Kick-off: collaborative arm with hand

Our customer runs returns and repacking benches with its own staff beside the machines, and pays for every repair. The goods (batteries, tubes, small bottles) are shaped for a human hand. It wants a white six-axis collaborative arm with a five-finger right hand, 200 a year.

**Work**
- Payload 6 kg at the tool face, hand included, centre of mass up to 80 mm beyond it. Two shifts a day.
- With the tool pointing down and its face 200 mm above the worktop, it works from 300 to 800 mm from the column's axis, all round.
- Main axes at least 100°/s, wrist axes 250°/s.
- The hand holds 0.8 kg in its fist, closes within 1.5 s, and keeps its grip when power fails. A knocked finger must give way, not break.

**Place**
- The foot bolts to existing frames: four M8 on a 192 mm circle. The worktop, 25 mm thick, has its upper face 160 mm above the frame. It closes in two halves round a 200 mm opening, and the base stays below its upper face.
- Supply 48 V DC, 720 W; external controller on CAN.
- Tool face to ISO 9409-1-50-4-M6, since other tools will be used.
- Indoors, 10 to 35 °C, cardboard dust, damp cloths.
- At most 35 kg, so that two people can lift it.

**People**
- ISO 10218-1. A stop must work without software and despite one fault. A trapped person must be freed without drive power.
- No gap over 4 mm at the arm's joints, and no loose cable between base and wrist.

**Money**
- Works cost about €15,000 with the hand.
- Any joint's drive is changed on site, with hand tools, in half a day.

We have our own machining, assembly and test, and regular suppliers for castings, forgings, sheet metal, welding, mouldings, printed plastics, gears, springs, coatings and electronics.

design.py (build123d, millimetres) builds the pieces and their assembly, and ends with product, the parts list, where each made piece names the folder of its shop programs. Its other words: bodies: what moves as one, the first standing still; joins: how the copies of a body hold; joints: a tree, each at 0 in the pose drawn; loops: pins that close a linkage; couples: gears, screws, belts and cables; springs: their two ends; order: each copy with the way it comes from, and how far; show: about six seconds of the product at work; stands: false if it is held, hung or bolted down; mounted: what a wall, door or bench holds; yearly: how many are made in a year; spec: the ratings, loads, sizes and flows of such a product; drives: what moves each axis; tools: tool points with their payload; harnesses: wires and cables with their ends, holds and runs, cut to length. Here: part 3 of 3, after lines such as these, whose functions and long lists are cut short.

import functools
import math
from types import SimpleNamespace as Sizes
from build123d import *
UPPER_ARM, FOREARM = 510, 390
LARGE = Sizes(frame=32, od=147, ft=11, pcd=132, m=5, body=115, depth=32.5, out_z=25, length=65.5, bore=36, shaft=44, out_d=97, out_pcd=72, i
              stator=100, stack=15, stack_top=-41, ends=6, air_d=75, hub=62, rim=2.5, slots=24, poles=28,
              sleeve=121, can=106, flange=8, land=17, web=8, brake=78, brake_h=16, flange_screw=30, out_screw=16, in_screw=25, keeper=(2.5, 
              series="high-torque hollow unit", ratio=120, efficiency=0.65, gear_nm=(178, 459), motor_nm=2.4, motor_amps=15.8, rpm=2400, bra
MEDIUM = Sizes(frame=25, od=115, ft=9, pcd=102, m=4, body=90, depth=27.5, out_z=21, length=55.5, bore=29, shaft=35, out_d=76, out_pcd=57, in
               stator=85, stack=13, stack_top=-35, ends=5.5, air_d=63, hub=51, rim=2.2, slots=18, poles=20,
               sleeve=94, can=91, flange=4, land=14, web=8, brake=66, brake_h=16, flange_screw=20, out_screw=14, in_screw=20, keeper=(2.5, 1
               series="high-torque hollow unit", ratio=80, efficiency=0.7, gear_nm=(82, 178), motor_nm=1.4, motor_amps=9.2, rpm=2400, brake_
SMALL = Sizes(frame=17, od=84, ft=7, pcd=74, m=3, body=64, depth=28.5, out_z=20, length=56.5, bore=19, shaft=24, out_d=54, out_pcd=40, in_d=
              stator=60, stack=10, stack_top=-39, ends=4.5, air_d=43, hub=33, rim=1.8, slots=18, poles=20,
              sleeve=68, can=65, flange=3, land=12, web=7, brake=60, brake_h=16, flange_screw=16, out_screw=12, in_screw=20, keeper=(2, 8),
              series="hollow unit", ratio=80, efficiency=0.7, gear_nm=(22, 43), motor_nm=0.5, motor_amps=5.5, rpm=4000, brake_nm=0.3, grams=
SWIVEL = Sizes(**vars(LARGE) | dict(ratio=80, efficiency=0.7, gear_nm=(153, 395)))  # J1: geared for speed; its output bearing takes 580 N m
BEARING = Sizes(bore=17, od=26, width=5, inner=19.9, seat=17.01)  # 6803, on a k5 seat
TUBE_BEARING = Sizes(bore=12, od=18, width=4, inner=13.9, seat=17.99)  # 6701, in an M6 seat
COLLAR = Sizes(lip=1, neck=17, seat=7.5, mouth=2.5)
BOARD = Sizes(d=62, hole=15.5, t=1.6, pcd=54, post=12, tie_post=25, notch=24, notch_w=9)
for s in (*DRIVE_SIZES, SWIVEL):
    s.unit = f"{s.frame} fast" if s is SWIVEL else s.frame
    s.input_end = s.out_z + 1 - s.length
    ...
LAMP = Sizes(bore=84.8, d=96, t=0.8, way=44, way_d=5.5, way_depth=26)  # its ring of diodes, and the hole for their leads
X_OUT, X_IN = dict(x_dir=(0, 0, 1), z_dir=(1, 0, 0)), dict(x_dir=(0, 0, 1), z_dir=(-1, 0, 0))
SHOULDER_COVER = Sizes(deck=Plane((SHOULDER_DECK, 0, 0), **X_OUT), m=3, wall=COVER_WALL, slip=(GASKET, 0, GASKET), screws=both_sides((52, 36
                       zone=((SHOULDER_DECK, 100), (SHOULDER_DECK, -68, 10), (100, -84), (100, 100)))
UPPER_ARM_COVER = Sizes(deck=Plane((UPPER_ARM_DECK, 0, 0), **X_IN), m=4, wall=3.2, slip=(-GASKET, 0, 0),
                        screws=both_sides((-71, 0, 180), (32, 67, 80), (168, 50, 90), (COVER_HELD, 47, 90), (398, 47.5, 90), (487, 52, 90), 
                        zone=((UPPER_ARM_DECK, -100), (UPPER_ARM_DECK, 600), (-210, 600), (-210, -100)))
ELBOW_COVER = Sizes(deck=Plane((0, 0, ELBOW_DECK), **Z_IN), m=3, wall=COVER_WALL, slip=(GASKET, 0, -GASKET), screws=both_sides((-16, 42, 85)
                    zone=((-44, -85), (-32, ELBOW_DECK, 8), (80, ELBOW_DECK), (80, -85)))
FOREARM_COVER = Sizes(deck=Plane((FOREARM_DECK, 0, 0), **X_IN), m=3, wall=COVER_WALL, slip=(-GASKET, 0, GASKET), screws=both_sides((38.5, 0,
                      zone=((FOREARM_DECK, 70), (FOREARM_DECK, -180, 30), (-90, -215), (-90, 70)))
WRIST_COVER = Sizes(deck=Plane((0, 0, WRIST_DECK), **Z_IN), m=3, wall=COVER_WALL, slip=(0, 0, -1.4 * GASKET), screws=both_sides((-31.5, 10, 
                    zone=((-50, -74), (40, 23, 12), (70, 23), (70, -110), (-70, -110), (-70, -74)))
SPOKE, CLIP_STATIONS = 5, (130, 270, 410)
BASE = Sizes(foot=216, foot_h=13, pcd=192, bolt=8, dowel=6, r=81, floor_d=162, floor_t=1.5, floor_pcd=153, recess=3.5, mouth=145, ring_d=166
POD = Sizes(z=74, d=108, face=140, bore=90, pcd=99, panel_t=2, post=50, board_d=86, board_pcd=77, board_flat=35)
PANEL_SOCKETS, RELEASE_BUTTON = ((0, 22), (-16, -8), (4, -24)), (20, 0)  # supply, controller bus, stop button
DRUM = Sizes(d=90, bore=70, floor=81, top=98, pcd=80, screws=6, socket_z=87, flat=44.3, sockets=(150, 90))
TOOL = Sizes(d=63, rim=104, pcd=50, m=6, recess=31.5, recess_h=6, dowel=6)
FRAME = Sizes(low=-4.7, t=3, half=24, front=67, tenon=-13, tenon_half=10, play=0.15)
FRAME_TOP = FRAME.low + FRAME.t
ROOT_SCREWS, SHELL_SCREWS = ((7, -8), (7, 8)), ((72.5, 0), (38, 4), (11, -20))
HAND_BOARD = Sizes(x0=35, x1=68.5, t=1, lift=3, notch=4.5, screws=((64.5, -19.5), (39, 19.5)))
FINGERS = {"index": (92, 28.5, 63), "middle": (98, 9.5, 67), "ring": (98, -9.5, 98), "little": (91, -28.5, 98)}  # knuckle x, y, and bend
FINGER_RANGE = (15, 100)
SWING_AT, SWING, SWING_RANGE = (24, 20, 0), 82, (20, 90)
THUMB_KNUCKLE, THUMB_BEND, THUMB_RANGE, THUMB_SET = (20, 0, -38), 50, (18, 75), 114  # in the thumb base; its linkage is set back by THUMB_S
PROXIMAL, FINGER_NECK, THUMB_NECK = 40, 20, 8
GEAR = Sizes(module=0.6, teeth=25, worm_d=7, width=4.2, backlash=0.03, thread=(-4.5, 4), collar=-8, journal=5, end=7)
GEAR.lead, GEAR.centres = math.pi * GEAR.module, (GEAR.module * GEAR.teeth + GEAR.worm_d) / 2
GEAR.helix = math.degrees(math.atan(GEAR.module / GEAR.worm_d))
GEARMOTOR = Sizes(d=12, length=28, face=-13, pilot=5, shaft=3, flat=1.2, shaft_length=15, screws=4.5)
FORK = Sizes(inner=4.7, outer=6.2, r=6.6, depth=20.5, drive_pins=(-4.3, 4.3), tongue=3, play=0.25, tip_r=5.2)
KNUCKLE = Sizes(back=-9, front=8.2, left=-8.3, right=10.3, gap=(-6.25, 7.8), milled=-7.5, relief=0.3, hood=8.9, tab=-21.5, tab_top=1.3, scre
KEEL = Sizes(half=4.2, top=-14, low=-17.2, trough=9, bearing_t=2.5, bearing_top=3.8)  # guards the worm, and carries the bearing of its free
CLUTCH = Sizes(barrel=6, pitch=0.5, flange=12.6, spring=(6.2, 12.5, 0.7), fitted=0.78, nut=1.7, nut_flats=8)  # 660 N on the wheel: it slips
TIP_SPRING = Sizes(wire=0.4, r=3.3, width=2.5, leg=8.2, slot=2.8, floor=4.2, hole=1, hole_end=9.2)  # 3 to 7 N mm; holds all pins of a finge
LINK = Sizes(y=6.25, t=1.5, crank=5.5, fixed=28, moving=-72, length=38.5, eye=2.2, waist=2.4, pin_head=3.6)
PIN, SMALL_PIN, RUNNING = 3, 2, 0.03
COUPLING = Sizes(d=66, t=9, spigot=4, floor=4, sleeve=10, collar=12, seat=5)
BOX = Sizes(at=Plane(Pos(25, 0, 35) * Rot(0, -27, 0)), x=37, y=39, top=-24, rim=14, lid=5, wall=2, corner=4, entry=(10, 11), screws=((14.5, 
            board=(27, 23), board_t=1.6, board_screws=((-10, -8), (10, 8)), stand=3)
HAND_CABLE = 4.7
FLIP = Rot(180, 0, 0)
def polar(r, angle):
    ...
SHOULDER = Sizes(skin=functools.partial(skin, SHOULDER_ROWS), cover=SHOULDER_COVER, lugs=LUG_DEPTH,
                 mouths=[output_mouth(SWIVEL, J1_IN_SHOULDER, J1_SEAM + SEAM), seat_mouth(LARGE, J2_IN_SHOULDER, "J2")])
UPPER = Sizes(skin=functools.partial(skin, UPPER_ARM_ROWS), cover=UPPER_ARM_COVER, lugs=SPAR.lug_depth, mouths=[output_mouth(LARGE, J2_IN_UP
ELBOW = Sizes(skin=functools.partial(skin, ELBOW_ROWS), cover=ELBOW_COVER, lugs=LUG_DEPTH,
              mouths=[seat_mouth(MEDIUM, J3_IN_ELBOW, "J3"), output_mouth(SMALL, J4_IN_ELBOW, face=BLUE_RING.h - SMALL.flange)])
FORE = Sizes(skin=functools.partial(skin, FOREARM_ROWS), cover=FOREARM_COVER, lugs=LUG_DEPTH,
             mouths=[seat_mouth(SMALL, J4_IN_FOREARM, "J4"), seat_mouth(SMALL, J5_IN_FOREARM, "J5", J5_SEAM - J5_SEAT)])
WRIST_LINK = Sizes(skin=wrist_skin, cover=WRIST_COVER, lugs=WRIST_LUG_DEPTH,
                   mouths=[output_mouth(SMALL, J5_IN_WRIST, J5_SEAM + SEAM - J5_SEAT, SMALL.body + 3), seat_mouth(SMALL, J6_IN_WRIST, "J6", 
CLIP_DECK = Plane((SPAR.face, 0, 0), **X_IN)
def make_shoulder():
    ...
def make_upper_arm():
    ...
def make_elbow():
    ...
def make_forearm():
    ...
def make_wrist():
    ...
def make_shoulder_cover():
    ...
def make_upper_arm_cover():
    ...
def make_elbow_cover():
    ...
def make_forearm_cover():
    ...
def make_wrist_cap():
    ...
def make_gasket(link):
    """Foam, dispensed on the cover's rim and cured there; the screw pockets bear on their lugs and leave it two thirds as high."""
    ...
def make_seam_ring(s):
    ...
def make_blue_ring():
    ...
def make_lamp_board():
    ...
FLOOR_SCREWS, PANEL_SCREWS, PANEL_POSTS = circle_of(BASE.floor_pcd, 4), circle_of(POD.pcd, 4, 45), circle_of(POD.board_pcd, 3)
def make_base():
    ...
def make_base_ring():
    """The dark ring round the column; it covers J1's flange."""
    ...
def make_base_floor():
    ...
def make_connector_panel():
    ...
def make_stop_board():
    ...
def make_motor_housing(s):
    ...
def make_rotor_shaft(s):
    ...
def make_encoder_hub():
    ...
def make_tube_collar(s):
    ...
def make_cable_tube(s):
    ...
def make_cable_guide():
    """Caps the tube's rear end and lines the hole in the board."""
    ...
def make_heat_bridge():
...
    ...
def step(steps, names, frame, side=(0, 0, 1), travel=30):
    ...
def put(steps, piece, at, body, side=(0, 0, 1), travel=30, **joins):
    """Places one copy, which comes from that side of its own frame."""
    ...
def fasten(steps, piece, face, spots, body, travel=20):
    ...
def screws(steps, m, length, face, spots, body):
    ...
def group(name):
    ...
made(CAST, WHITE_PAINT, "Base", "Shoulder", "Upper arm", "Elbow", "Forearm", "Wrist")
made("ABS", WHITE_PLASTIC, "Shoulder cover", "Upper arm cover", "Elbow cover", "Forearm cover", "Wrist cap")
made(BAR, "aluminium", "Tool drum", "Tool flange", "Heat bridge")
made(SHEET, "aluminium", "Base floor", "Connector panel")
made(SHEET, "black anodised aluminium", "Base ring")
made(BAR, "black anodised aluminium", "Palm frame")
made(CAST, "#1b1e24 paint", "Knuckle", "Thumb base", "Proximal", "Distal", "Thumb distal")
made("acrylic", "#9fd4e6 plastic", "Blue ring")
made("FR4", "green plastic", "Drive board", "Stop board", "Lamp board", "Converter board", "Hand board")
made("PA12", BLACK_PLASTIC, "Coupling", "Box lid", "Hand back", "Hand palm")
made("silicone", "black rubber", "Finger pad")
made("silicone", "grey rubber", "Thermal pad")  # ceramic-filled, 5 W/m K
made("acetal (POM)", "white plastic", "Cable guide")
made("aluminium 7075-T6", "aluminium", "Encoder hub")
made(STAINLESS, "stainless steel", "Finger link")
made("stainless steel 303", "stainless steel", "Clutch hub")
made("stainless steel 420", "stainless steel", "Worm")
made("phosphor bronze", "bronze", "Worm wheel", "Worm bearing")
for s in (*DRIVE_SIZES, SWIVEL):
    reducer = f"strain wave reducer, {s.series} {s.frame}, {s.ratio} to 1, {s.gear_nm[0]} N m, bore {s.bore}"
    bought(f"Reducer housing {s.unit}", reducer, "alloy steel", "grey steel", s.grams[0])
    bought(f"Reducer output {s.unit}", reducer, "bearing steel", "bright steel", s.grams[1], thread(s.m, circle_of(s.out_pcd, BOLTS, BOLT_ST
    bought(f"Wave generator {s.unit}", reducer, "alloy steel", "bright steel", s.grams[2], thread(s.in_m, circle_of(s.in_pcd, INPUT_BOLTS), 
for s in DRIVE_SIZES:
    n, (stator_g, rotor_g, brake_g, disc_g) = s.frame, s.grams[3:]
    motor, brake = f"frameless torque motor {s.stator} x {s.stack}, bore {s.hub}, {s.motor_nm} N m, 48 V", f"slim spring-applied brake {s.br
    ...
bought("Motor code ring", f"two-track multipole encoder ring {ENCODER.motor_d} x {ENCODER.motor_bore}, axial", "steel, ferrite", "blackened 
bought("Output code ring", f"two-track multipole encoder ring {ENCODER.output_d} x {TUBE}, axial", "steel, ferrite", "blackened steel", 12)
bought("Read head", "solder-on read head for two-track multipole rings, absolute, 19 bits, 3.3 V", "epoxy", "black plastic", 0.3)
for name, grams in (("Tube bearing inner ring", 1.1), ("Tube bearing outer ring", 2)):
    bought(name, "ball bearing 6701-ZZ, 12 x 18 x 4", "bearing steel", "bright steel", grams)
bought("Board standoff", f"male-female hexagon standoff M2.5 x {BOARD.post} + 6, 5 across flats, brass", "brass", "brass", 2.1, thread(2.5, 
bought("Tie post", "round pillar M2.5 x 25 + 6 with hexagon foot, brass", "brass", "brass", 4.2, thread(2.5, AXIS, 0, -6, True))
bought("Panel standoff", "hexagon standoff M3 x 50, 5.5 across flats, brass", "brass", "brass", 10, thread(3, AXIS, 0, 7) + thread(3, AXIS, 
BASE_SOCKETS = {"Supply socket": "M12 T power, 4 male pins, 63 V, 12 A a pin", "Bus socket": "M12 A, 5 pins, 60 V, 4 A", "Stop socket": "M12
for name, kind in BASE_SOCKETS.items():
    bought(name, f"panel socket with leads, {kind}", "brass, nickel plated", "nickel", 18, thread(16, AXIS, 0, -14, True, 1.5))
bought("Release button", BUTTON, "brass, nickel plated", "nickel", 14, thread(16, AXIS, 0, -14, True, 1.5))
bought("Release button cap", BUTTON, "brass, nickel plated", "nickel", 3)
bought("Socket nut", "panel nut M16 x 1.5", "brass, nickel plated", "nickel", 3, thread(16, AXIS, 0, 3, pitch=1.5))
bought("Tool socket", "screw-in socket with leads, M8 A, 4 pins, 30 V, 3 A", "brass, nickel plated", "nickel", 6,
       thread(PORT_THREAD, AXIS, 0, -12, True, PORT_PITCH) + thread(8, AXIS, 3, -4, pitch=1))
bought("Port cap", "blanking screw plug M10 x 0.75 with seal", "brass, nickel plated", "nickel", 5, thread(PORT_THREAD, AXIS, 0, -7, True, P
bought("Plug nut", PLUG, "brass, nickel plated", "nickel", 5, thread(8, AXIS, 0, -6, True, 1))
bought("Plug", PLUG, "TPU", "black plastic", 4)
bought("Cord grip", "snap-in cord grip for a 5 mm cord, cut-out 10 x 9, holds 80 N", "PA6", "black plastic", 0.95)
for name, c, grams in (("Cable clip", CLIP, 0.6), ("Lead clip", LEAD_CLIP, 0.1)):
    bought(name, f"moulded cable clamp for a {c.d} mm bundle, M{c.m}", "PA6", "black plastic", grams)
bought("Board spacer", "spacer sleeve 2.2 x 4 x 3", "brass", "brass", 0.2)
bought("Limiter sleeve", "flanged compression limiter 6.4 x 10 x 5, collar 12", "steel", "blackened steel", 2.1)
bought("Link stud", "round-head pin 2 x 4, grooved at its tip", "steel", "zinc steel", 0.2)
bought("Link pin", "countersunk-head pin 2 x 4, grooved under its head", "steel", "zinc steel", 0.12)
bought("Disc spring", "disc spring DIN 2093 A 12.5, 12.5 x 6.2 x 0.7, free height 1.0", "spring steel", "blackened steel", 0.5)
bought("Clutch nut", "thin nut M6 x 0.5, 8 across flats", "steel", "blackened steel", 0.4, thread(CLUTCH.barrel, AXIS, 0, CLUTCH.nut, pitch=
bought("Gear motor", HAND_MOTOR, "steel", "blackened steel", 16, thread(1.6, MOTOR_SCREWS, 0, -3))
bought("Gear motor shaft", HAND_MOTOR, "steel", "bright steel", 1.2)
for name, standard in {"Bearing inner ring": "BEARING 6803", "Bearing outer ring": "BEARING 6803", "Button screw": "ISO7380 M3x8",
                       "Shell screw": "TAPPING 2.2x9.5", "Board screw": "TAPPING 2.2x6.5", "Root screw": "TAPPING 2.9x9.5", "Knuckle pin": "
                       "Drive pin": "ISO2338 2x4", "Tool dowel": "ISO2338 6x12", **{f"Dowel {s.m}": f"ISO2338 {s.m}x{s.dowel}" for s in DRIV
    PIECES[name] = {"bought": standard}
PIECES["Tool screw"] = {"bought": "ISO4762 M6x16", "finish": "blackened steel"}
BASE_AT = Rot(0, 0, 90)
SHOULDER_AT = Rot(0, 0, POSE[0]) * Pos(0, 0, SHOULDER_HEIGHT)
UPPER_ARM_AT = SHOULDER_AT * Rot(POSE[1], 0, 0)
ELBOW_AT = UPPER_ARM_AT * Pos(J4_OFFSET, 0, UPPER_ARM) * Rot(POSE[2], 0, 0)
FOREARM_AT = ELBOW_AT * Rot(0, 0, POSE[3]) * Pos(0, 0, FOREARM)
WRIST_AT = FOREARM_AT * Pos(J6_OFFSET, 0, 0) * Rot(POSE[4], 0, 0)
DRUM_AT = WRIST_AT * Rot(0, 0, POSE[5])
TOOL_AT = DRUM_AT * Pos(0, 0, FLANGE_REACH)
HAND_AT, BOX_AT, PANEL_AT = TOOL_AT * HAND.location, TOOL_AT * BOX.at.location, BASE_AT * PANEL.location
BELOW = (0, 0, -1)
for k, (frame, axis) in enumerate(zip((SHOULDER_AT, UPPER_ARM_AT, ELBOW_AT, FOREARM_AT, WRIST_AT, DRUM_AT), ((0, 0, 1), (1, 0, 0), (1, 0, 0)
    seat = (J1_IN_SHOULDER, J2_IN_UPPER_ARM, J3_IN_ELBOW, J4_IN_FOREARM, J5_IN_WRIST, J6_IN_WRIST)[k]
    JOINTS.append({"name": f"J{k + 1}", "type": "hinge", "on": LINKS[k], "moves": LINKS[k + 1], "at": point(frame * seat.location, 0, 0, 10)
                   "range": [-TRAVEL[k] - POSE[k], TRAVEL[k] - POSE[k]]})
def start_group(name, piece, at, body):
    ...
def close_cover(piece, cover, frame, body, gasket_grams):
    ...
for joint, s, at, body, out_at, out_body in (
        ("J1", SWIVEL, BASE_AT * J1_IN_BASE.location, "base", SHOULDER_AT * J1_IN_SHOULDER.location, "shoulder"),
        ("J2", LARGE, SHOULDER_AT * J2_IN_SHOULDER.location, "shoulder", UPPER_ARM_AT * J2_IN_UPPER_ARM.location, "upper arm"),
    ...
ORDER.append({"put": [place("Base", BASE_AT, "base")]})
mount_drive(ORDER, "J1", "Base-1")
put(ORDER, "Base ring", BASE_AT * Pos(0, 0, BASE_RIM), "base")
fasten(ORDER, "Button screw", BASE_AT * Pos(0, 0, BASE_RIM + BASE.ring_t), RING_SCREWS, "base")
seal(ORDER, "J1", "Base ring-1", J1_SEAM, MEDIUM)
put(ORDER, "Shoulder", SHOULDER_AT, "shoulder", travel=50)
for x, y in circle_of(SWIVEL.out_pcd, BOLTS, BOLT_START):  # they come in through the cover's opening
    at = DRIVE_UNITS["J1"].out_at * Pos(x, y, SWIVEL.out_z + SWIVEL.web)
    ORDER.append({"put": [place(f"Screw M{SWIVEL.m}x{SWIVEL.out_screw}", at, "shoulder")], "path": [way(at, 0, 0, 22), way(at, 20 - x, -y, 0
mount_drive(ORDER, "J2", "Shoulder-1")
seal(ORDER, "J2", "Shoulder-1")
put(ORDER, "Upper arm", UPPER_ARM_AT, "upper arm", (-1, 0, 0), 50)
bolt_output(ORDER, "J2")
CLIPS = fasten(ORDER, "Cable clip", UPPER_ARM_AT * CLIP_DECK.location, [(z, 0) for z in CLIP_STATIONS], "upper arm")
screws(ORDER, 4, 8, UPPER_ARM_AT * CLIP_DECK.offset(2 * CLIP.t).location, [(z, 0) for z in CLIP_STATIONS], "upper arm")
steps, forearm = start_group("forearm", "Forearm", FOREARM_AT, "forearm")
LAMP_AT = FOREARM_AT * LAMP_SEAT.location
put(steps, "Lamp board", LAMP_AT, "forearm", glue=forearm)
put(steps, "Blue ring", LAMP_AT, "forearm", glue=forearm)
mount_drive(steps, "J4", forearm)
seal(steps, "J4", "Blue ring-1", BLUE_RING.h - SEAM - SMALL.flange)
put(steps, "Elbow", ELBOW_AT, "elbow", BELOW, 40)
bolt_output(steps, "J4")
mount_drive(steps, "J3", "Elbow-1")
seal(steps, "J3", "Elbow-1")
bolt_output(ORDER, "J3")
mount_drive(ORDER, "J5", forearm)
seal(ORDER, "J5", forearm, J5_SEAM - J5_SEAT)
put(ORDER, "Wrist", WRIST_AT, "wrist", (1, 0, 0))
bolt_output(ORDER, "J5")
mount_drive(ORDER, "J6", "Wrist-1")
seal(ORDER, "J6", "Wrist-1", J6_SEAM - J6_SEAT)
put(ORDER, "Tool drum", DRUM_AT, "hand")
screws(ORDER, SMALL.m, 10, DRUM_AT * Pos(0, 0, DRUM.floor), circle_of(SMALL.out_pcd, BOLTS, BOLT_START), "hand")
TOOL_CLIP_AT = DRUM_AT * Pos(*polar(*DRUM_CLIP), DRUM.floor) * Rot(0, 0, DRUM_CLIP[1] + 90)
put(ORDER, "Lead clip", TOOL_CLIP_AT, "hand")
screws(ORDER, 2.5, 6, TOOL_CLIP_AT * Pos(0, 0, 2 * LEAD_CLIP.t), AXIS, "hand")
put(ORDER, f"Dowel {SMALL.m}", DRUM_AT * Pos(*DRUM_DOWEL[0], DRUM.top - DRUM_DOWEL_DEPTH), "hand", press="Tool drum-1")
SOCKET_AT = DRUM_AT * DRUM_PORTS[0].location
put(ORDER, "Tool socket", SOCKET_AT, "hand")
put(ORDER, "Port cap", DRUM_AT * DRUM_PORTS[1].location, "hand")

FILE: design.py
put(ORDER, "Tool flange", DRUM_AT, "hand")
screws(ORDER, 3, 10, DRUM_AT * Pos(0, 0, DRUM.top + FLANGE_GRIP), DRUM_SCREWS, "hand")
put(ORDER, "Tool dowel", TOOL_AT * Pos(*TOOL_DOWEL[0], -8), "hand", press="Tool flange-1")

steps, panel_face, STOP_BOARD_AT = group("panel"), PANEL_AT * Pos(0, 0, POD.panel_t), PANEL_AT * Pos(0, 0, -POD.post - BOARD.t)
steps.append({"put": [place("Connector panel", PANEL_AT, "base")]})
for name, spot in zip(BASE_SOCKETS, PANEL_SOCKETS):
    put(steps, name, panel_face * Pos(spot), "base")
step(steps, [place(name, panel_face * Pos(RELEASE_BUTTON), "base") for name in ("Release button", "Release button cap")], panel_face)
fasten(steps, "Socket nut", PANEL_AT * FLIP, [(u, -v) for u, v in (*PANEL_SOCKETS, RELEASE_BUTTON)], "base", 25)
fasten(steps, "Panel standoff", PANEL_AT * FLIP, PANEL_POSTS, "base")
fasten(steps, "Button screw", panel_face, PANEL_POSTS, "base")
put(steps, "Stop board", STOP_BOARD_AT, "base", BELOW)
fasten(steps, "Button screw", STOP_BOARD_AT * FLIP, PANEL_POSTS, "base")
step(ORDER, ["@panel"], PANEL_AT, travel=65)
fasten(ORDER, "Button screw", panel_face, PANEL_SCREWS, "base")
floor_at = BASE_AT * Pos(0, 0, BASE.recess) * FLIP
put(ORDER, "Base floor", floor_at, "base")
fasten(ORDER, "Button screw", floor_at * Pos(0, 0, BASE.floor_t), FLOOR_SCREWS, "base")
close_cover("Shoulder cover", SHOULDER_COVER, SHOULDER_AT, "shoulder", 0.3)
close_cover("Upper arm cover", UPPER_ARM_COVER, UPPER_ARM_AT, "upper arm", 1)
close_cover("Elbow cover", ELBOW_COVER, ELBOW_AT, "elbow", 0.3)
close_cover("Forearm cover", FOREARM_COVER, FOREARM_AT, "forearm", 0.4)
close_cover("Wrist cap", WRIST_COVER, WRIST_AT, "wrist", 0.2)

ALONG_Y = Rot(-90, 0, 0)
CURLED_TIPS = {}  # they lie over the palm's shell, and go on after it


def fit_motor(steps, joint, at, body, knuckle, bend):
    """The gear motor and worm of one knuckle, the worm turned so that it meshes at this bend."""
    face, spin = at * WORM_AXIS.offset(GEARMOTOR.face).location, f"{joint} worm"
    turn = Rot(0, 0, GEAR.teeth * (bend - 90))
    motor, shaft = place("Gear motor", face, body), place("Gear motor shaft", face * turn, spin)
    step(steps, [motor, shaft], face, BELOW, 45)
    screws(steps, 1.6, 4, face * Pos(0, 0, MOTOR_GRIP), MOTOR_SCREWS, body)
    worm = put(steps, "Worm", at * WORM_AXIS.location * turn, spin, travel=20, glue=shaft)
    put(steps, "Worm bearing", at * WORM_AXIS.offset(GEAR.end - KEEL.bearing_t).location, body, travel=10, glue=knuckle)
    JOINTS.append({"name": spin, "type": "hinge", "on": body, "moves": spin, "at": point(face, 0, 0, -2), "axis": way(face, 0, 0, 1)})
    DRIVES.append({"joint": joint, "by": [motor, shaft], "rated": 0.4, "peak": 0.7, "speed": 72})  # the worm gives 32% (0.52 N m) and locks itself; the clutch sets the peak
    HAND_MOTORS[joint] = Sizes(motor=motor, worm=worm, rear=face * Pos(0, 0, -GEARMOTOR.length) * FLIP)


def build_clutch(joint, at):
    """The nut is set to the slipping torque on the bench, and locked there with threadlocker."""
    steps, _ = start_group(f"{joint} clutch", "Clutch hub", at * ALONG_Y, joint)
    wheel = put(steps, "Worm wheel", at * ALONG_Y, joint, travel=10)
    put(steps, "Disc spring", at * ALONG_Y * Pos(0, 0, GEAR.width / 2), joint, travel=10)
    put(steps, "Clutch nut", at * ALONG_Y * Pos(0, 0, GEAR.width / 2 + CLUTCH.fitted), joint, travel=10)
    return wheel


def fit_clutch(steps, joint, at, lever):
    step(steps, [f"@{joint} clutch"], at, (-1, 0, 0), 20)
    for x in FORK.drive_pins:
        put(steps, "Drive pin", at * Pos(x, 0.05 - FORK.outer, 0) * ALONG_Y, joint, BELOW, 6, press=lever)


def into_mesh(steps, lever, at):
    """A lever slides in over the worm, and drops into its thread."""
    steps.append({"put": [lever], "path": [way(at, 0, 0, 1.3), way(at, 25, 0, 0)]})


def fit_knuckle(steps, joint, at, body, knuckle, wheel, bend, limits):
    put(steps, "Knuckle pin", at * Pos(0, KNUCKLE.left + 0.3, 0) * ALONG_Y, body, BELOW, 20, press=knuckle)
    JOINTS.append({"name": joint, "type": "hinge", "on": body, "moves": joint, "at": point(at, 0, 0, 0), "axis": way(at, 0, 1, 0), "range": [a - bend for a in limits]})
    COUPLES.append({"follows": f"{joint} worm", "drive": joint, "ratio": GEAR.teeth, "between": [HAND_MOTORS[joint].worm, wheel]})


def tip_bend(bend):
    """How far the link bends the distal phalanx at this bend of the knuckle."""
    x, z = polar(LINK.crank, LINK.fixed + bend)
    span = math.hypot(PROXIMAL - x, z)
    corner = math.acos((span ** 2 + LINK.crank ** 2 - LINK.length ** 2) / (2 * span * LINK.crank))
    return LINK.moving + 180 - math.degrees(corner - math.asin(z / span))


def build_digit(joint, at, body, bend, limits, holder, holder_at, distal_piece, neck, set_back=0):
    """Two phalanges, then their knuckle with its motor, and the link between the two."""
    tip, link_body = f"{joint} tip", f"{joint} link"
    proximal_at = at * Rot(0, bend - set_back, 0)
    distal_at = proximal_at * Pos(PROXIMAL, 0, 0) * Rot(0, tip_bend(bend), 0)
    (ax, az), (bx, bz) = polar(LINK.crank, LINK.fixed + set_back), polar(LINK.crank, LINK.moving)
    anchor, stud = at * Pos(ax, LINK.y, az), distal_at * Pos(bx, LINK.y, bz)
    wheel = build_clutch(joint, proximal_at)
    steps, proximal = start_group(f"{joint} phalanx", "Proximal", proximal_at, joint)
    fit_clutch(steps, joint, proximal_at, proximal)
    steps, distal = start_group(tip, distal_piece, distal_at, tip)
    put(steps, "Finger pad", distal_at * Plane((neck, 0, 0), **X_OUT).location, tip, snap=distal, glue=distal)
    steps, knuckle = start_group(joint, holder, holder_at, body)
    fit_motor(steps, joint, at, body, knuckle, bend - set_back)
    into_mesh(steps, f"@{joint} phalanx", at)
    fit_knuckle(steps, joint, at, body, knuckle, wheel, bend, limits)
    put(steps, "Finger link", Plane(anchor.position, stud.position - anchor.position, way(at, 0, 1, 0)).location, link_body, (0.8, -0.6, 0), 20)
    put(steps, "Link pin", at * link_pin_seat(set_back).location, body, travel=6, press=knuckle)
    last = CURLED_TIPS.setdefault(joint, []) if bend > 90 else steps
    t, spring_piece = TIP_SPRING, f"Tip spring {bend}"
    bought(spring_piece, f"torsion spring, music wire {t.wire}, mean diameter {2 * t.r}, 4.75 turns, 0.044 N mm a degree, legs free at 270 and fitted at {180 - tip_bend(bend):.0f} degrees",
           "spring steel", "bright steel", 0.12)
    PIECES[spring_piece]["flexible"] = True
    spring = put(last, spring_piece, proximal_at * Pos(PROXIMAL, 0, 0), joint, (1, 0, 0), 15)
    SPRINGS.append({"copy": spring, "from": [joint, point(proximal_at, PROXIMAL - t.leg, -LEG_Y, t.r)], "to": [tip, point(distal_at, t.leg, LEG_Y, t.r)]})
    last.append({"put": [f"@{tip}"], "path": [way(distal_at, 3, 0, 0), way(distal_at, 3, 0, 20)]})
    put(last, "Finger pin", distal_at * Pos(0, -6, 0) * ALONG_Y, tip, (0, 0, 1) if joint == "ring" else BELOW, 14, press=distal)
    put(last, "Link stud", stud * Pos(0, LINK.t + 0.1, 0) * ALONG_Y, tip, travel=6, press=distal)
    JOINTS.append({"name": tip, "type": "hinge", "on": joint, "moves": tip, "at": point(distal_at, 0, 0, 0), "axis": way(at, 0, 1, 0)})
    JOINTS.append({"name": link_body, "type": "hinge", "on": body, "moves": link_body, "at": point(anchor, 0, LINK.t / 2, 0), "axis": way(at, 0, 1, 0)})
    LOOPS.append({"between": [link_body, tip], "at": point(stud, 0, LINK.t / 2, 0), "axis": way(at, 0, 1, 0)})
    return steps


for name, (_, _, bend) in FINGERS.items():
    build_digit(name, HAND_AT * KNUCKLES[name], "hand", bend, FINGER_RANGE, "Knuckle", HAND_AT * KNUCKLES[name], "Distal", FINGER_NECK)
swing_at, thumb_base_at = HAND_AT * KNUCKLES["thumb swing"], HAND_AT * Pos(SWING_AT) * Rot(90 - SWING, 0, 0)
first_thumb_joint = len(JOINTS)
swing_wheel = build_clutch("thumb swing", swing_at * Rot(0, SWING, 0))
steps = build_digit("thumb", thumb_base_at * THUMB_IN_BASE, "thumb swing", THUMB_BEND, THUMB_RANGE, "Thumb base", thumb_base_at, "Thumb distal", THUMB_NECK, THUMB_SET)
fit_clutch(steps, "thumb swing", swing_at * Rot(0, SWING, 0), "Thumb base-1")
steps, swing_knuckle = start_group("thumb swing", "Knuckle", swing_at, "hand")
fit_motor(steps, "thumb swing", swing_at, "hand", swing_knuckle, SWING)
into_mesh(steps, "@thumb", swing_at)
fit_knuckle(steps, "thumb swing", swing_at, "hand", swing_knuckle, swing_wheel, SWING, SWING_RANGE)
JOINTS.insert(first_thumb_joint, JOINTS.pop())

steps = group("palm")
steps.append({"put": [place("Palm frame", HAND_AT, "hand")]})
for name, at in KNUCKLES.items():
    step(steps, [f"@{name}"], HAND_AT * at, (1, 0, 0), 50)
    screws(steps, 2, 6, HAND_AT * at * Pos(0, 0, KNUCKLE.tab_top), KNUCKLE.screws, "hand")
HAND_BOARD_AT = HAND_AT * Pos(0, 0, FRAME_TOP + HAND_BOARD.lift)
fasten(steps, "Board spacer", HAND_AT * Pos(0, 0, FRAME_TOP), HAND_BOARD.screws, "hand")
put(steps, "Hand board", HAND_BOARD_AT, "hand")
screws(steps, 2, 6, HAND_BOARD_AT * Pos(0, 0, HAND_BOARD.t), HAND_BOARD.screws, "hand")

steps = group("whole hand")
steps.append({"put": [place("Coupling", TOOL_AT, "hand")]})
JOINS += [[sleeve, "Coupling-1", "glue"] for sleeve in fasten(steps, "Limiter sleeve", TOOL_AT, COUPLING_SCREWS, "hand")]
CORD_GRIP_AT = BOX_AT * Pos(*BOX.entry, BOX.top)
put(steps, "Cord grip", CORD_GRIP_AT, "hand", BELOW, 9, snap="Coupling-1")  # it goes in already closed round its cable
step(steps, ["@palm"], HAND_AT, (1, 0, 0))
fasten(steps, "Root screw", HAND_AT * Pos(0, 0, FRAME_TOP), ROOT_SCREWS, "hand", 12)
put(steps, "Hand back", HAND_AT, "hand", travel=25)
steps.append({"put": [place("Hand palm", HAND_AT, "hand")], "path": [way(HAND_AT, 0, 0, -15), way(HAND_AT, 5, 0, -10), way(HAND_AT, -9, -90, 0)]})
fasten(steps, "Shell screw", HAND_AT * Pos(0, 0, FRAME.low - SHELL_GRIP) * FLIP, [(x, -y) for x, y in SHELL_SCREWS], "hand", 12)
steps += CURLED_TIPS["little"] + CURLED_TIPS["ring"]

step(ORDER, ["@whole hand"], TOOL_AT)
for x, y in COUPLING_SCREWS:  # one goes in through the open box
    ORDER.append({"put": [place("Tool screw", TOOL_AT * Pos(x, y, COUPLING.seat), "hand")], "path": [way(TOOL_AT, 0, 0, 72 if x > 1 else 22), way(TOOL_AT, 3 * x, 3 * y, 0)]})
PLUG_AT = SOCKET_AT * Pos(0, 0, 3)
step(ORDER, [place("Plug nut", PLUG_AT, "hand"), place("Plug", PLUG_AT, "hand")], PLUG_AT)
steps, lid_at = group("lid"), BOX_AT * Pos(0, 0, BOX.rim)
CONVERTER_AT = lid_at * Pos(0, 0, -BOX.stand) * FLIP
steps.append({"put": [place("Box lid", lid_at, "hand")]})
put(steps, "Converter board", CONVERTER_AT, "hand")
fasten(steps, "Board screw", CONVERTER_AT * Pos(0, 0, BOX.board_t), [(x, -y) for x, y in BOX.board_screws], "hand")
ORDER.append({"put": ["@lid"], "path": [way(lid_at, 0, 0, 15), way(lid_at, 45, 0, 0)]})
fasten(ORDER, "Shell screw", lid_at * Pos(0, 0, LID_GRIP), BOX.screws, "hand", 12)

# ---- Wiring
# 48 V, 15 A (15 A time-lag fuse; the controller keeps the sum of the axes under it): from the supply socket through two soft-starting transistor switches in series
#   on the stop board to the six bridges. Their body diodes return what the motors feed back to the controller's brake resistor, also when they are off.
#   The supply is safety extra-low voltage, so the castings need no earth.
# +24V, 0.5 A (1 A fuse), never switched: from the stop board's converter, or from the bus socket's V+, to the drive boards' logic and encoders and to the lamp.
# RUN, 24 V, 2.8 A (4 A fuse): from the same source through two force-guided relays in series. It feeds the brakes (0.5 A fuse each), the gate drivers' enable and the tool socket (1.5 A fuse).
#   Each channel of the stop button drops one relay and one 48 V switch: torque, brakes and hand lose their supply without any processor.
#   The stop board reads relays and switches back, and closes them again only on the reset contact.
#   While it is held, the release button on the base feeds RUN with 48 V still off; each drive then lets its brake slip, at creeping speed, the way its link is pushed.
# 9 V, 2 A: from the converter board on the coupling to the hand board's six drivers, and through its 3.3 V converter to the motors' angle sensors.
# CAN: from the bus socket (pins as CiA 303-1) through the stop board and the drive boards; J6's board ends it, by its solder jumper. The hand has its own RS-485 line from that board.
# On a drive board the bus enters at J1 and goes on from J2; J3 takes the motor, J4 the brake, J5 the tool and J6 the lamp. Both encoders' read heads are on its back.
# The stop board's FRAM keeps which turn J1, J4 and J6 are in; without power the brakes hold them, and both encoders are checked against the stored angles at each start.
# A joint's torque is judged from its reducer's wind-up between the two encoders, and from the motor's current

HARNESSES = []
FREE_LENGTHS = {f"{joint} {unit}": [mm] for joint, d in DRIVE_UNITS.items() for unit, mm in (("motor", 80 if d.s is SMALL else 85), ("brake", 45))} | {
    "Supply socket leads": [28], "Bus socket leads": [36], "Stop socket leads": [34], "Release button leads": [23], "Base": [135], "Shoulder": [40, 285, 38],
    "Upper arm": [40, 335, 142, 142, 290, 40], "Elbow": [38, 285, 40], "Lamp": [125], "Forearm": [140, 38], "Wrist": [40, 235, 48], "Tool": [28, 225, 50], "Hand supply": [145],
    "Index motor": [31], "Middle motor": [50], "Ring motor": [49], "Little motor": [32], "Thumb motor": [94], "Thumb swing motor": [36]}


def socket(board, ref, **more):
    return {"board": board, "ref": ref, **more}


def leads(copy, frame, pitch):
    return {"on": copy, "by": "lead", "at": point(frame, 0, 0, 0), "out": way(frame, 0, 0, 1), "row": way(frame, 0, 1, 0), "pitch": pitch}


def led(frame, *points):
    return [point(frame, *p) for p in points]


def harness(name, after, start, course, end, wires, **dress):
    """One run from end a to end b; its course is points and holds."""
    lengths, holds = iter(FREE_LENGTHS[name]), {}
    run = ["a", next(lengths)]
    for item in course:
        if isinstance(item, dict):
            holds[f"h{len(holds) + 1}"] = item
            run += [f"h{len(holds)}", next(lengths)]
        else:
            run.append(item)
    HARNESSES.append({"name": name, "after": after, "ends": {"a": start, "b": end}, "holds": holds, "runs": [{"via": run + ["b"], **dress}],
                      "wires": [[net, f"a.{first}", f"b.{second}", kind, amps] for net, first, second, kind, amps in wires]})


def straight(*wires):
    return [(net, pin, pin, kind, amps) for pin, (net, kind, amps) in enumerate(wires, 1)]


CAN_PAIR = (("CANH", "AWG26 PTFE flex yellow", 0.05), ("CANL", "AWG26 PTFE flex green", 0.05))
TOOL_PAIR = (("RS485A", "AWG26 PTFE flex white", 0.05), ("RS485B", "AWG26 PTFE flex grey", 0.05))
BUS_PIN_AMPS = 8.5  # Micro-Fit contact 43030-0038 on AWG18


def bus(amps, run_amps):
    """Two wires each way share the 48 V current."""
    plus, minus = ("+48V", "AWG18 PTFE flex red", amps / 2), ("GND", "AWG18 PTFE flex black", (amps + run_amps) / 2)
    return straight(plus, plus, ("RUN", "AWG22 PTFE flex orange", run_amps), CAN_PAIR[0], minus, minus, ("+24V", "AWG26 PTFE flex blue", 0.5), CAN_PAIR[1])


IN, OUT = 1, -1  # the side of a drive board on which each bus socket stands
TIE_GAP, TIE_HEIGHT = 4.9, 22


def bus_plug(joint, side):
    return socket(DRIVE_UNITS[joint].board, "J1" if side == IN else "J2", fitted_in_place=True, amps=BUS_PIN_AMPS, keyed="both bus sockets of a board are wired alike")


def through_tube(joint, side):
    """From a bus plug round a tie post and out through the cable tube."""
    d, (x, y) = DRIVE_UNITS[joint], polar(BOARD.pcd / 2, 120)
    tie = {"tie": d.ties[side], "at": point(d.board_at, x + TIE_GAP, side * (y - 1), TIE_HEIGHT), "along": way(d.board_at, -0.2, -side, 0)}
    return [*led(d.board_at, (9, side * 22, 26), (-2, side * 29, 23)), tie, *led(d.board_at, (-7, side * 9, 21), (-1, side, 11), (0, 0, 0)), *led(d.at, (0, 0, d.s.rear), (0, 0, d.s.tube_top + COLLAR.mouth))]

def past_post(joint, side):
    """From a bus plug along a tie post to the board's rim."""
    d, (x, y) = DRIVE_UNITS[joint], polar(BOARD.pcd / 2, 120)
    return [*led(d.board_at, (8, side * 16, 29)), {"tie": d.ties[side], "at": point(d.board_at, x, side * (y - TIE_GAP), TIE_HEIGHT + 1), "along": way(d.board_at, -1, 0, 0)}]


for joint, d in DRIVE_UNITS.items():
    s, gauge = d.s, {32: 16, 25: 18, 17: 20}[d.s.frame]
    harness(f"{joint} motor", d.ties[-1], leads(d.stator, d.at * Pos(-s.lead_r, 0, s.stack_end - s.ends) * FLIP, 2.1),
            led(d.at, (-s.lead_r, 0, s.rear - 4)) + led(d.board_at, (-27.5, -1.5, 0), (-28, -3, 18), (-24, -7, 26)), socket(d.board, "J3", fitted_in_place=True),
            straight(*((phase, f"AWG{gauge} PTFE {colour}", s.amps) for phase, colour in zip("UVW", ("brown", "black", "grey")))))
    harness(f"{joint} brake", d.ties[-1], leads(d.brake, d.at * Pos(-27, -6, s.brake_end) * FLIP, 1), led(d.board_at, (-27, 4, 0), (-27, 4, 12), (-25, 8, 17)), socket(d.board, "J4"),
            straight(("BRAKE24", "AWG26 PTFE red", 0.3), ("BRAKE", "AWG26 PTFE white", 0.3)))

for name, spot, ref, wires in zip(BASE_SOCKETS, PANEL_SOCKETS, ("J1", "J2", "J3"), (
        [(net, f"AWG16 PTFE {colour}", 7.5) for net, colour in (("IN48", "brown"), ("IN48", "white"), ("GND", "blue"), ("GND", "black"))],
        [("GND", "AWG26 PTFE grey", 0.05), ("EXT24", "AWG24 PTFE red", 1.8), ("GND", "AWG24 PTFE black", 1.8), *CAN_PAIR],
        [(net, f"AWG26 PTFE {colour}", 0.03) for net, colour in (("STOP24", "brown"), ("STOP_A", "white"), ("HOLD", "blue"), ("STOP_B", "black"), ("RESTART", "grey"))])):
    harness(f"{name} leads", "Stop board-1", leads(f"{name}-1", PANEL_AT * Pos(*spot, POD.panel_t - 14) * FLIP, 2.1), [], socket("Stop board-1", ref), straight(*wires))
harness("Release button leads", "Stop board-1", leads("Release button-1", PANEL_AT * Pos(*RELEASE_BUTTON, POD.panel_t - 22) * FLIP, 2.5), [], socket("Stop board-1", "J5"),
        straight(("FEED24", "AWG22 PTFE red", 2.8), ("RUN", "AWG22 PTFE orange", 2.8)))

TWISTED = {"cover": "twisted"}
harness("Base", "@panel", socket("Stop board-1", "J4", after="Stop board-1", amps=BUS_PIN_AMPS),
        led(STOP_BOARD_AT, (-32, 3, 28), (-39.5, 5, 18), (-39.5, 5, 0)) + led(BASE_AT, (66, -8, 31), (46, -11, 18), (26, -13, 7.5)), bus_plug("J1", IN), bus(13.3, 2.8), **TWISTED)
harness("Shoulder", "@J2 drive", bus_plug("J1", OUT), through_tube("J1", OUT) + led(SHOULDER_AT, (10, -3, -72), (40, -12, -54)) + past_post("J2", IN)[::-1], bus_plug("J2", IN), bus(13.3, 2.5), **TWISTED)
clips = [{"by": clip, "at": point(UPPER_ARM_AT * CLIP_DECK.location, z, CLIP.reach, CLIP.d / 2 + CLIP.t), "along": way(UPPER_ARM_AT, 0, 0, 1)} for clip, z in zip(CLIPS, CLIP_STATIONS)]
harness("Upper arm", "@forearm", bus_plug("J2", OUT),
        through_tube("J2", OUT) + led(UPPER_ARM_AT, (-128, 0, 14), (-134, 4, 55)) + clips + led(UPPER_ARM_AT, (-128, 4, UPPER_ARM - 45), (-120, 0, UPPER_ARM - 12)) + through_tube("J3", IN)[::-1],
        bus_plug("J3", IN), bus(13.3, 2.2), **TWISTED)
harness("Elbow", "@forearm", bus_plug("J3", OUT), past_post("J3", OUT) + led(ELBOW_AT, (14, -12, 55), (0, 0, 105)) + through_tube("J4", IN)[::-1], bus_plug("J4", IN), bus(12, 1.9), **TWISTED)
d = DRIVE_UNITS["J4"]
harness("Lamp", "@J4 drive", socket("Lamp board-1", "J1", out=way(LAMP_AT, *BELOW), after="Lamp board-1"),
        led(LAMP_AT, (LAMP.way, 0, -10), (42, 0, -26), (39, 8, -60)) + led(d.board_at, (-31, 18, 0), (-27, 19, 12)), socket(d.board, "J6"),
        straight(("+24V", "AWG28 PTFE orange", 0.06), ("BLUE", "AWG28 PTFE blue", 0.03), ("RED", "AWG28 PTFE red", 0.03)))
harness("Forearm", "@J5 drive", bus_plug("J4", OUT), led(FOREARM_AT, (-14, -8, -93), (-34, 12, -50)) + past_post("J5", IN)[::-1], bus_plug("J5", IN), bus(8, 1.6), **TWISTED)
d = DRIVE_UNITS["J6"]
harness("Wrist", "@J6 drive", bus_plug("J5", OUT), through_tube("J5", OUT) + led(WRIST_AT, (-40, 0, -5), (-35.5, 0, -20), (-35, 0, -35))
        + [{"tie": d.ties[0], "at": point(d.board_at, BOARD.pcd / 2 + TIE_GAP, 0, TIE_HEIGHT), "along": way(d.board_at, 0, 0, 1)}] + led(d.board_at, (28, 2, 35), (17, 11, 34)),
        bus_plug("J6", IN), bus(4, 1.3), **TWISTED)
angle = DRUM_CLIP[1]
harness("Tool", "Tool socket-1", socket(d.board, "J5", fitted_in_place=True),
        through_tube("J6", IN)[1:] + led(DRUM_AT, (*polar(5, angle + 70), 97), (*polar(17, angle + 65), 93), (*polar(25, angle + 35), 86))
        + [{"by": "Lead clip-1", "at": point(TOOL_CLIP_AT, 0, LEAD_CLIP.reach, LEAD_CLIP.d / 2 + LEAD_CLIP.t), "along": way(TOOL_CLIP_AT, -1, 0, 0)}]
        + led(DRUM_AT, (*polar(24, angle - 35), 86), (*polar(21, angle - 60), 88), (*polar(23, DRUM.sockets[0] + 8), 87)), leads("Tool socket-1", SOCKET_AT * Pos(0, 0, -12) * FLIP, 1.4),
        straight(("TOOL24", "AWG24 PTFE flex brown", 1), TOOL_PAIR[0], ("GND", "AWG24 PTFE flex blue", 1), TOOL_PAIR[1]), **TWISTED)

CORES = (("IN24", 1, "brown", 1), ("GND", 3, "blue", 1), ("RS485A", 2, "white", 0.05), ("RS485B", 4, "black", 0.05))
HARNESSES.append({
    "name": "Hand cable", "after": "Plug-1",
    "ends": {"a": {"on": "Tool socket-1", "drawn": "Plug-1", "by": "M8 4", "at": point(PLUG_AT, 0, 0, PLUG_LENGTH), "out": way(PLUG_AT, 0, 0, 1)},
             "strip": {"by": "strip", "body": "hand", "at": point(CORD_GRIP_AT, 0, 0, 11), "along": way(CORD_GRIP_AT, 0, 0, 1)}, "b": socket("Converter board-1", "J1", fitted_in_place=True)},
    "holds": {"h1": {"by": "Cord grip-1", "at": point(CORD_GRIP_AT, 0, 0, BOX.wall / 2), "along": way(CORD_GRIP_AT, 0, 0, 1)}},
    "runs": [["a", 238, *led(DRUM_AT, (-82, 58, 87), (-72, 82, 91), (-45, 91, 96), (0, 78, 101), (33, 53, 103), (53, 27, 103), (55, 14, 112)), "h1", 10, "strip"],
             ["strip", 60, *led(BOX_AT, (6, 11, -6), (-2, 6, -12), (4, -6, -17), (10, -4, -9)), "b"]],
    "cables": [{"kind": "4x0.14 twisted-pair cable", "d": HAND_CABLE, "from": "a", "to": "strip", "cores": [[net, str(pin), str(k), colour, amps] for k, (net, pin, colour, amps) in enumerate(CORES, 1)]}],
    "wires": [[net, f"strip.{k}", f"b.{k}", f"0.14 mm2 {colour}", amps] for k, (net, _, colour, amps) in enumerate(CORES, 1)]})
harness("Hand supply", "@palm", socket("Converter board-1", "J2", after="Converter board-1"),
        led(BOX_AT, (-7, 0, -12), (-2, -7, -16), (-3, -10, -6), (-16, -7, -1), (-27, -7, 1)) + led(HAND_AT, (-14, -7, 5), NECK_WAY, (20, 2, 11), (35, 12, 13)),
        socket("Hand board-1", "J7", fitted_in_place=True), straight(("+9V", "AWG24 PTFE red", 1.8), ("GND", "AWG24 PTFE black", 1.8), *TOOL_PAIR), **TWISTED)
MOTOR_WAYS = {"index": led(HAND_AT, (45, 29, -11), (42, 32, -6), (44, 33, 1)), "middle": led(HAND_AT, (50, 12, -11), (47.5, 23, -7), (50, 30, -3), (55, 33, 2)),
              "ring": led(HAND_AT, (51, -12, -11), (47, -22, -7), (50, -30, -2.5), (55, -33, 2)), "little": led(HAND_AT, (44, -29, -11), (40.5, -32, -6), (43, -33, 1)),
              "thumb": led(thumb_base_at, (-25, 0, -21), (-21, 0, -15), (-14, 0, -10)) + led(HAND_AT, (11, 19, 0), (11, 11, 5), (20, -3, 4)),
              "thumb swing": led(HAND_AT, (24, -27, -9), (22, -28, -2), (23, -21, 3))}
for n, (joint, course) in enumerate(MOTOR_WAYS.items(), 1):
    in_sight = joint in ("index", "middle", "thumb")
    nets = zip((f"U{n}", f"V{n}", f"W{n}", "+3V3", "GND", f"ANGLE{n}"), ["black"] * 6 if in_sight else ("brown", "orange", "yellow", "red", "black", "green"), (0.4, 0.4, 0.4, 0.02, 0.02, 0.01))
    harness(f"{joint.capitalize()} motor", "Hand board-1", leads(HAND_MOTORS[joint].motor, HAND_MOTORS[joint].rear, 0.75), course, socket("Hand board-1", f"J{n}", keyed="by the length of its leads"),
            straight(*((net, f"AWG30 PTFE {colour}", amps) for net, colour, amps in nets)), **({"cover": "braid"} if joint == "thumb" else {}))


def copies(name, piece):
    return [at * piece for at in PLACES[name]]


if __name__ == "__main__":
    assembly = Compound(children=[
        *copies("Base", make_base()),  # Base
        *copies("Shoulder", make_shoulder()),  # Shoulder
        *copies("Upper arm", make_upper_arm()),  # Upper arm
        *copies("Elbow", make_elbow()),  # Elbow
        *copies("Forearm", make_forearm()),  # Forearm
        *copies("Wrist", make_wrist()),  # Wrist
        *copies("Shoulder cover", make_shoulder_cover()),  # Shoulder cover
        *copies("Upper arm cover", make_upper_arm_cover()),  # Upper arm cover
        *copies("Elbow cover", make_elbow_cover()),  # Elbow cover
        *copies("Forearm cover", make_forearm_cover()),  # Forearm cover
        *copies("Wrist cap", make_wrist_cap()),  # Wrist cap
        *copies("Shoulder cover gasket", make_gasket(SHOULDER)),  # Shoulder cover gasket
        *copies("Upper arm cover gasket", make_gasket(UPPER)),  # Upper arm cover gasket
        *copies("Elbow cover gasket", make_gasket(ELBOW)),  # Elbow cover gasket
        *copies("Forearm cover gasket", make_gasket(FORE)),  # Forearm cover gasket
        *copies("Wrist cap gasket", make_gasket(WRIST_LINK)),  # Wrist cap gasket
        *copies("Base ring", make_base_ring()),  # Base ring
        *copies("Tool drum", make_tool_drum()),  # Tool drum
        *copies("Tool flange", make_tool_flange()),  # Tool flange
        *copies("Base floor", make_base_floor()),  # Base floor
        *copies("Connector panel", make_connector_panel()),  # Connector panel
        *copies("Palm frame", make_palm_frame()),  # Palm frame
        *copies("Knuckle", make_knuckle()),  # Knuckle
        *copies("Thumb base", make_thumb_base()),  # Thumb base
        *copies("Proximal", make_proximal()),  # Proximal
        *copies("Distal", make_distal()),  # Distal
        *copies("Thumb distal", make_thumb_distal()),  # Thumb distal
        *copies("Blue ring", make_blue_ring()),  # Blue ring
        *copies("Drive board", make_drive_board()),  # Drive board
        *copies("Stop board", make_stop_board()),  # Stop board
        *copies("Lamp board", make_lamp_board()),  # Lamp board
        *copies("Converter board", make_converter_board()),  # Converter board
        *copies("Hand board", make_hand_board()),  # Hand board
        *copies("Coupling", make_coupling()),  # Coupling
        *copies("Box lid", make_box_lid()),  # Box lid
        *copies("Hand back", make_hand_back()),  # Hand back
        *copies("Hand palm", make_hand_palm()),  # Hand palm
        *copies("Finger pad", make_finger_pad()),  # Finger pad
        *copies("Finger link", make_finger_link()),  # Finger link
        *copies("Worm", make_worm()),  # Worm
        *copies("Worm wheel", make_worm_wheel()),  # Worm wheel
        *copies("Worm bearing", make_worm_bearing()),  # Worm bearing
        *copies("Clutch hub", make_clutch_hub()),  # Clutch hub
        *copies("Disc spring", make_disc_spring()),  # Disc spring
        *copies("Clutch nut", make_clutch_nut()),  # Clutch nut
        *copies("Tip spring 50", make_tip_spring(50)),  # Tip spring 50
        *copies("Tip spring 63", make_tip_spring(63)),  # Tip spring 63
        *copies("Tip spring 67", make_tip_spring(67)),  # Tip spring 67
        *copies("Tip spring 98", make_tip_spring(98)),  # Tip spring 98
        *copies("Reducer housing 32 fast", make_reducer_housing(SWIVEL)),  # Reducer housing 32 fast
        *copies("Reducer output 32 fast", make_reducer_output(SWIVEL)),  # Reducer output 32 fast
        *copies("Wave generator 32 fast", make_wave_generator(SWIVEL)),  # Wave generator 32 fast
        *copies("Motor housing 32", make_motor_housing(LARGE)),  # Motor housing 32
        *copies("Tube collar 32", make_tube_collar(LARGE)),  # Tube collar 32
        *copies("Cable tube 32", make_cable_tube(LARGE)),  # Cable tube 32
        *copies("Rotor shaft 32", make_rotor_shaft(LARGE)),  # Rotor shaft 32
        *copies("Seam ring 32", make_seam_ring(LARGE)),  # Seam ring 32
        *copies("Reducer housing 32", make_reducer_housing(LARGE)),  # Reducer housing 32
        *copies("Reducer output 32", make_reducer_output(LARGE)),  # Reducer output 32
        *copies("Wave generator 32", make_wave_generator(LARGE)),  # Wave generator 32
        *copies("Stator 32", make_stator(LARGE)),  # Stator 32
        *copies("Rotor 32", make_rotor(LARGE)),  # Rotor 32
        *copies("Brake 32", make_brake(LARGE)),  # Brake 32
        *copies("Brake disc 32", make_brake_disc(LARGE)),  # Brake disc 32
        *copies("Motor housing 25", make_motor_housing(MEDIUM)),  # Motor housing 25
        *copies("Tube collar 25", make_tube_collar(MEDIUM)),  # Tube collar 25
        *copies("Cable tube 25", make_cable_tube(MEDIUM)),  # Cable tube 25
        *copies("Rotor shaft 25", make_rotor_shaft(MEDIUM)),  # Rotor shaft 25
        *copies("Seam ring 25", make_seam_ring(MEDIUM)),  # Seam ring 25
        *copies("Reducer housing 25", make_reducer_housing(MEDIUM)),  # Reducer housing 25
        *copies("Reducer output 25", make_reducer_output(MEDIUM)),  # Reducer output 25
        *copies("Wave generator 25", make_wave_generator(MEDIUM)),  # Wave generator 25
        *copies("Stator 25", make_stator(MEDIUM)),  # Stator 25
        *copies("Rotor 25", make_rotor(MEDIUM)),  # Rotor 25
        *copies("Brake 25", make_brake(MEDIUM)),  # Brake 25
        *copies("Brake disc 25", make_brake_disc(MEDIUM)),  # Brake disc 25
        *copies("Motor housing 17", make_motor_housing(SMALL)),  # Motor housing 17
        *copies("Tube collar 17", make_tube_collar(SMALL)),  # Tube collar 17
        *copies("Cable tube 17", make_cable_tube(SMALL)),  # Cable tube 17
        *copies("Rotor shaft 17", make_rotor_shaft(SMALL)),  # Rotor shaft 17
        *copies("Seam ring 17", make_seam_ring(SMALL)),  # Seam ring 17
        *copies("Reducer housing 17", make_reducer_housing(SMALL)),  # Reducer housing 17
        *copies("Reducer output 17", make_reducer_output(SMALL)),  # Reducer output 17
        *copies("Wave generator 17", make_wave_generator(SMALL)),  # Wave generator 17
        *copies("Stator 17", make_stator(SMALL)),  # Stator 17
        *copies("Rotor 17", make_rotor(SMALL)),  # Rotor 17
        *copies("Brake 17", make_brake(SMALL)),  # Brake 17
        *copies("Brake disc 17", make_brake_disc(SMALL)),  # Brake disc 17
        *copies("Motor code ring", make_motor_code_ring()),  # Motor code ring
        *copies("Output code ring", make_output_code_ring()),  # Output code ring
        *copies("Read head", make_read_head()),  # Read head
        *copies("Encoder hub", make_encoder_hub()),  # Encoder hub
        *copies("Cable guide", make_cable_guide()),  # Cable guide
        *copies("Heat bridge", make_heat_bridge()),  # Heat bridge
        *copies("Thermal pad", make_thermal_pad()),  # Thermal pad
        *copies("Board standoff", make_standoff(2.5, BOARD.post, 6)),  # Board standoff
        *copies("Tie post", make_tie_post()),  # Tie post
        *copies("Panel standoff", make_standoff(3, POD.post, 0)),  # Panel standoff
        *copies("Supply socket", make_socket(16, 20, 8, 14, 12)),  # Supply socket
        *copies("Bus socket", make_socket(16, 20, 8, 14, 12)),  # Bus socket

        *copies("Stop socket", make_socket(16, 20, 8, 14, 12)),  # Stop socket
        *copies("Release button", make_button_body()),  # Release button
        *copies("Release button cap", make_button_cap()),  # Release button cap
        *copies("Socket nut", make_socket_nut()),  # Socket nut
        *copies("Tool socket", make_socket(PORT_THREAD, 13, 3, 12, 8)),  # Tool socket
        *copies("Port cap", make_port_cap()),  # Port cap
        *copies("Plug nut", make_plug_nut()),  # Plug nut
        *copies("Plug", make_plug()),  # Plug
        *copies("Cord grip", make_cord_grip()),  # Cord grip
        *copies("Cable clip", make_cable_clip(CLIP)),  # Cable clip
        *copies("Lead clip", make_cable_clip(LEAD_CLIP)),  # Lead clip
        *copies("Board spacer", make_spacer(2.2, 4, HAND_BOARD.lift)),  # Board spacer
        *copies("Limiter sleeve", make_limiter_sleeve()),  # Limiter sleeve
        *copies("Link stud", make_link_stud()),  # Link stud
        *copies("Gear motor", make_gear_motor()),  # Gear motor
        *copies("Gear motor shaft", make_gear_motor_shaft()),  # Gear motor shaft
        *copies("Bearing inner ring", make_bearing_ring(BEARING, False)),  # Bearing inner ring
        *copies("Bearing outer ring", make_bearing_ring(BEARING, True)),  # Bearing outer ring
        *copies("Tube bearing inner ring", make_bearing_ring(TUBE_BEARING, False)),  # Tube bearing inner ring
        *copies("Tube bearing outer ring", make_bearing_ring(TUBE_BEARING, True)),  # Tube bearing outer ring
        *copies("Button screw", make_button_screw()),  # Button screw
        *copies("Shell screw", make_tapping_screw(2.2, 9.5, 4.2)),  # Shell screw
        *copies("Board screw", make_tapping_screw(2.2, 6.5, 4.2)),  # Board screw
        *copies("Root screw", make_tapping_screw(2.9, 9.5, 5.5)),  # Root screw
        *copies("Knuckle pin", make_pin(PIN, 18)),  # Knuckle pin
        *copies("Finger pin", make_pin(PIN, 12)),  # Finger pin
        *copies("Drive pin", make_pin(SMALL_PIN, 4)),  # Drive pin
        *copies("Link pin", make_link_pin()),  # Link pin
        *copies("Dowel 5", make_pin(LARGE.m, LARGE.dowel)),  # Dowel 5
        *copies("Dowel 4", make_pin(MEDIUM.m, MEDIUM.dowel)),  # Dowel 4
        *copies("Dowel 3", make_pin(SMALL.m, SMALL.dowel)),  # Dowel 3
        *copies("Tool dowel", make_pin(TOOL.dowel, 12)),  # Tool dowel
        *copies("Tool screw", make_cap_screw(TOOL.m, 16)),  # Tool screw
        *copies("Screw M3x20", make_cap_screw(3, 20)),  # Screw M3x20
        *copies("Screw M3x16", make_cap_screw(3, 16)),  # Screw M3x16
        *copies("Screw M4x25", make_cap_screw(4, 25)),  # Screw M4x25
        *copies("Screw M4x20", make_cap_screw(4, 20)),  # Screw M4x20
        *copies("Screw M4x14", make_cap_screw(4, 14)),  # Screw M4x14
        *copies("Screw M5x30", make_cap_screw(5, 30)),  # Screw M5x30
        *copies("Screw M5x16", make_cap_screw(5, 16)),  # Screw M5x16
        *copies("Screw M4x8", make_cap_screw(4, 8)),  # Screw M4x8
        *copies("Screw M3x12", make_cap_screw(3, 12)),  # Screw M3x12
        *copies("Screw M3x10", make_cap_screw(3, 10)),  # Screw M3x10
        *copies("Screw M4x10", make_cap_screw(4, 10)),  # Screw M4x10
        *copies("Screw M1.6x4", make_cap_screw(1.6, 4)),  # Screw M1.6x4
        *copies("Screw M2x6", make_cap_screw(2, 6)),  # Screw M2x6
        *copies("Screw M2x8", make_cap_screw(2, 8)),  # Screw M2x8
        *copies("Screw M2.5x12", make_cap_screw(2.5, 12)),  # Screw M2.5x12
        *copies("Screw M2.5x6", make_cap_screw(2.5, 6)),  # Screw M2.5x6
    ])

OPEN_HAND = {name: FINGER_RANGE[0] + 5 - bend for name, (_, _, bend) in FINGERS.items()} | {"thumb": -28, "thumb swing": -30}
PINCH = dict.fromkeys(OPEN_HAND, 0)
product = {
    "name": "Six-axis collaborative arm with five-finger hand",
    "yearly": 200,
    "pieces": PIECES,
    "bodies": BODIES,
    "joins": JOINS,
    "joints": JOINTS,
    "couples": COUPLES,
    "loops": LOOPS,
    "springs": SPRINGS,
    "drives": DRIVES,
    "tools": [{"on": "Tool flange-1", "at": point(TOOL_AT, 0, 0, 0), "payload_kg": 6},
              {"on": "Hand palm-1", "at": point(HAND_AT, 85, 0, -45), "payload_kg": 0.8}],  # the arm's rating, and what this hand holds in its fist
    "harnesses": HARNESSES,
    "order": ORDER,
    "stands": False,
    "mounted": ["Base-1"],
    "spec": {"grams": 30600, "volts": 48, "watts": 720, "mates": [["Tool flange-1", "PCD 50"], ["Base-1", f"PCD {BASE.pcd}"]]},
    "show": [
        {"move": {"J2": -10, "J3": -8, "J5": 14, **OPEN_HAND}, "seconds": 1.2},
        {"move": {"J2": 0, "J3": 0, "J5": 0}, "seconds": 0.6},
        {"move": PINCH, "seconds": 1.2},
        {"move": {"J1": -35, "J2": -22, "J3": -25, "J4": 45, "J5": -30, "J6": 70}, "seconds": 1.2},
        {"move": {"J1": -75, "J2": 16, "J3": -20, "J4": 17, "J5": 0, "J6": 120}, "seconds": 1.2},
        {"move": OPEN_HAND, "seconds": 1.2},
        {"move": {"J1": 0, "J2": 0, "J3": 0, "J4": 0, "J5": 0, "J6": 0, **PINCH}, "seconds": 1.4},
    ],
}
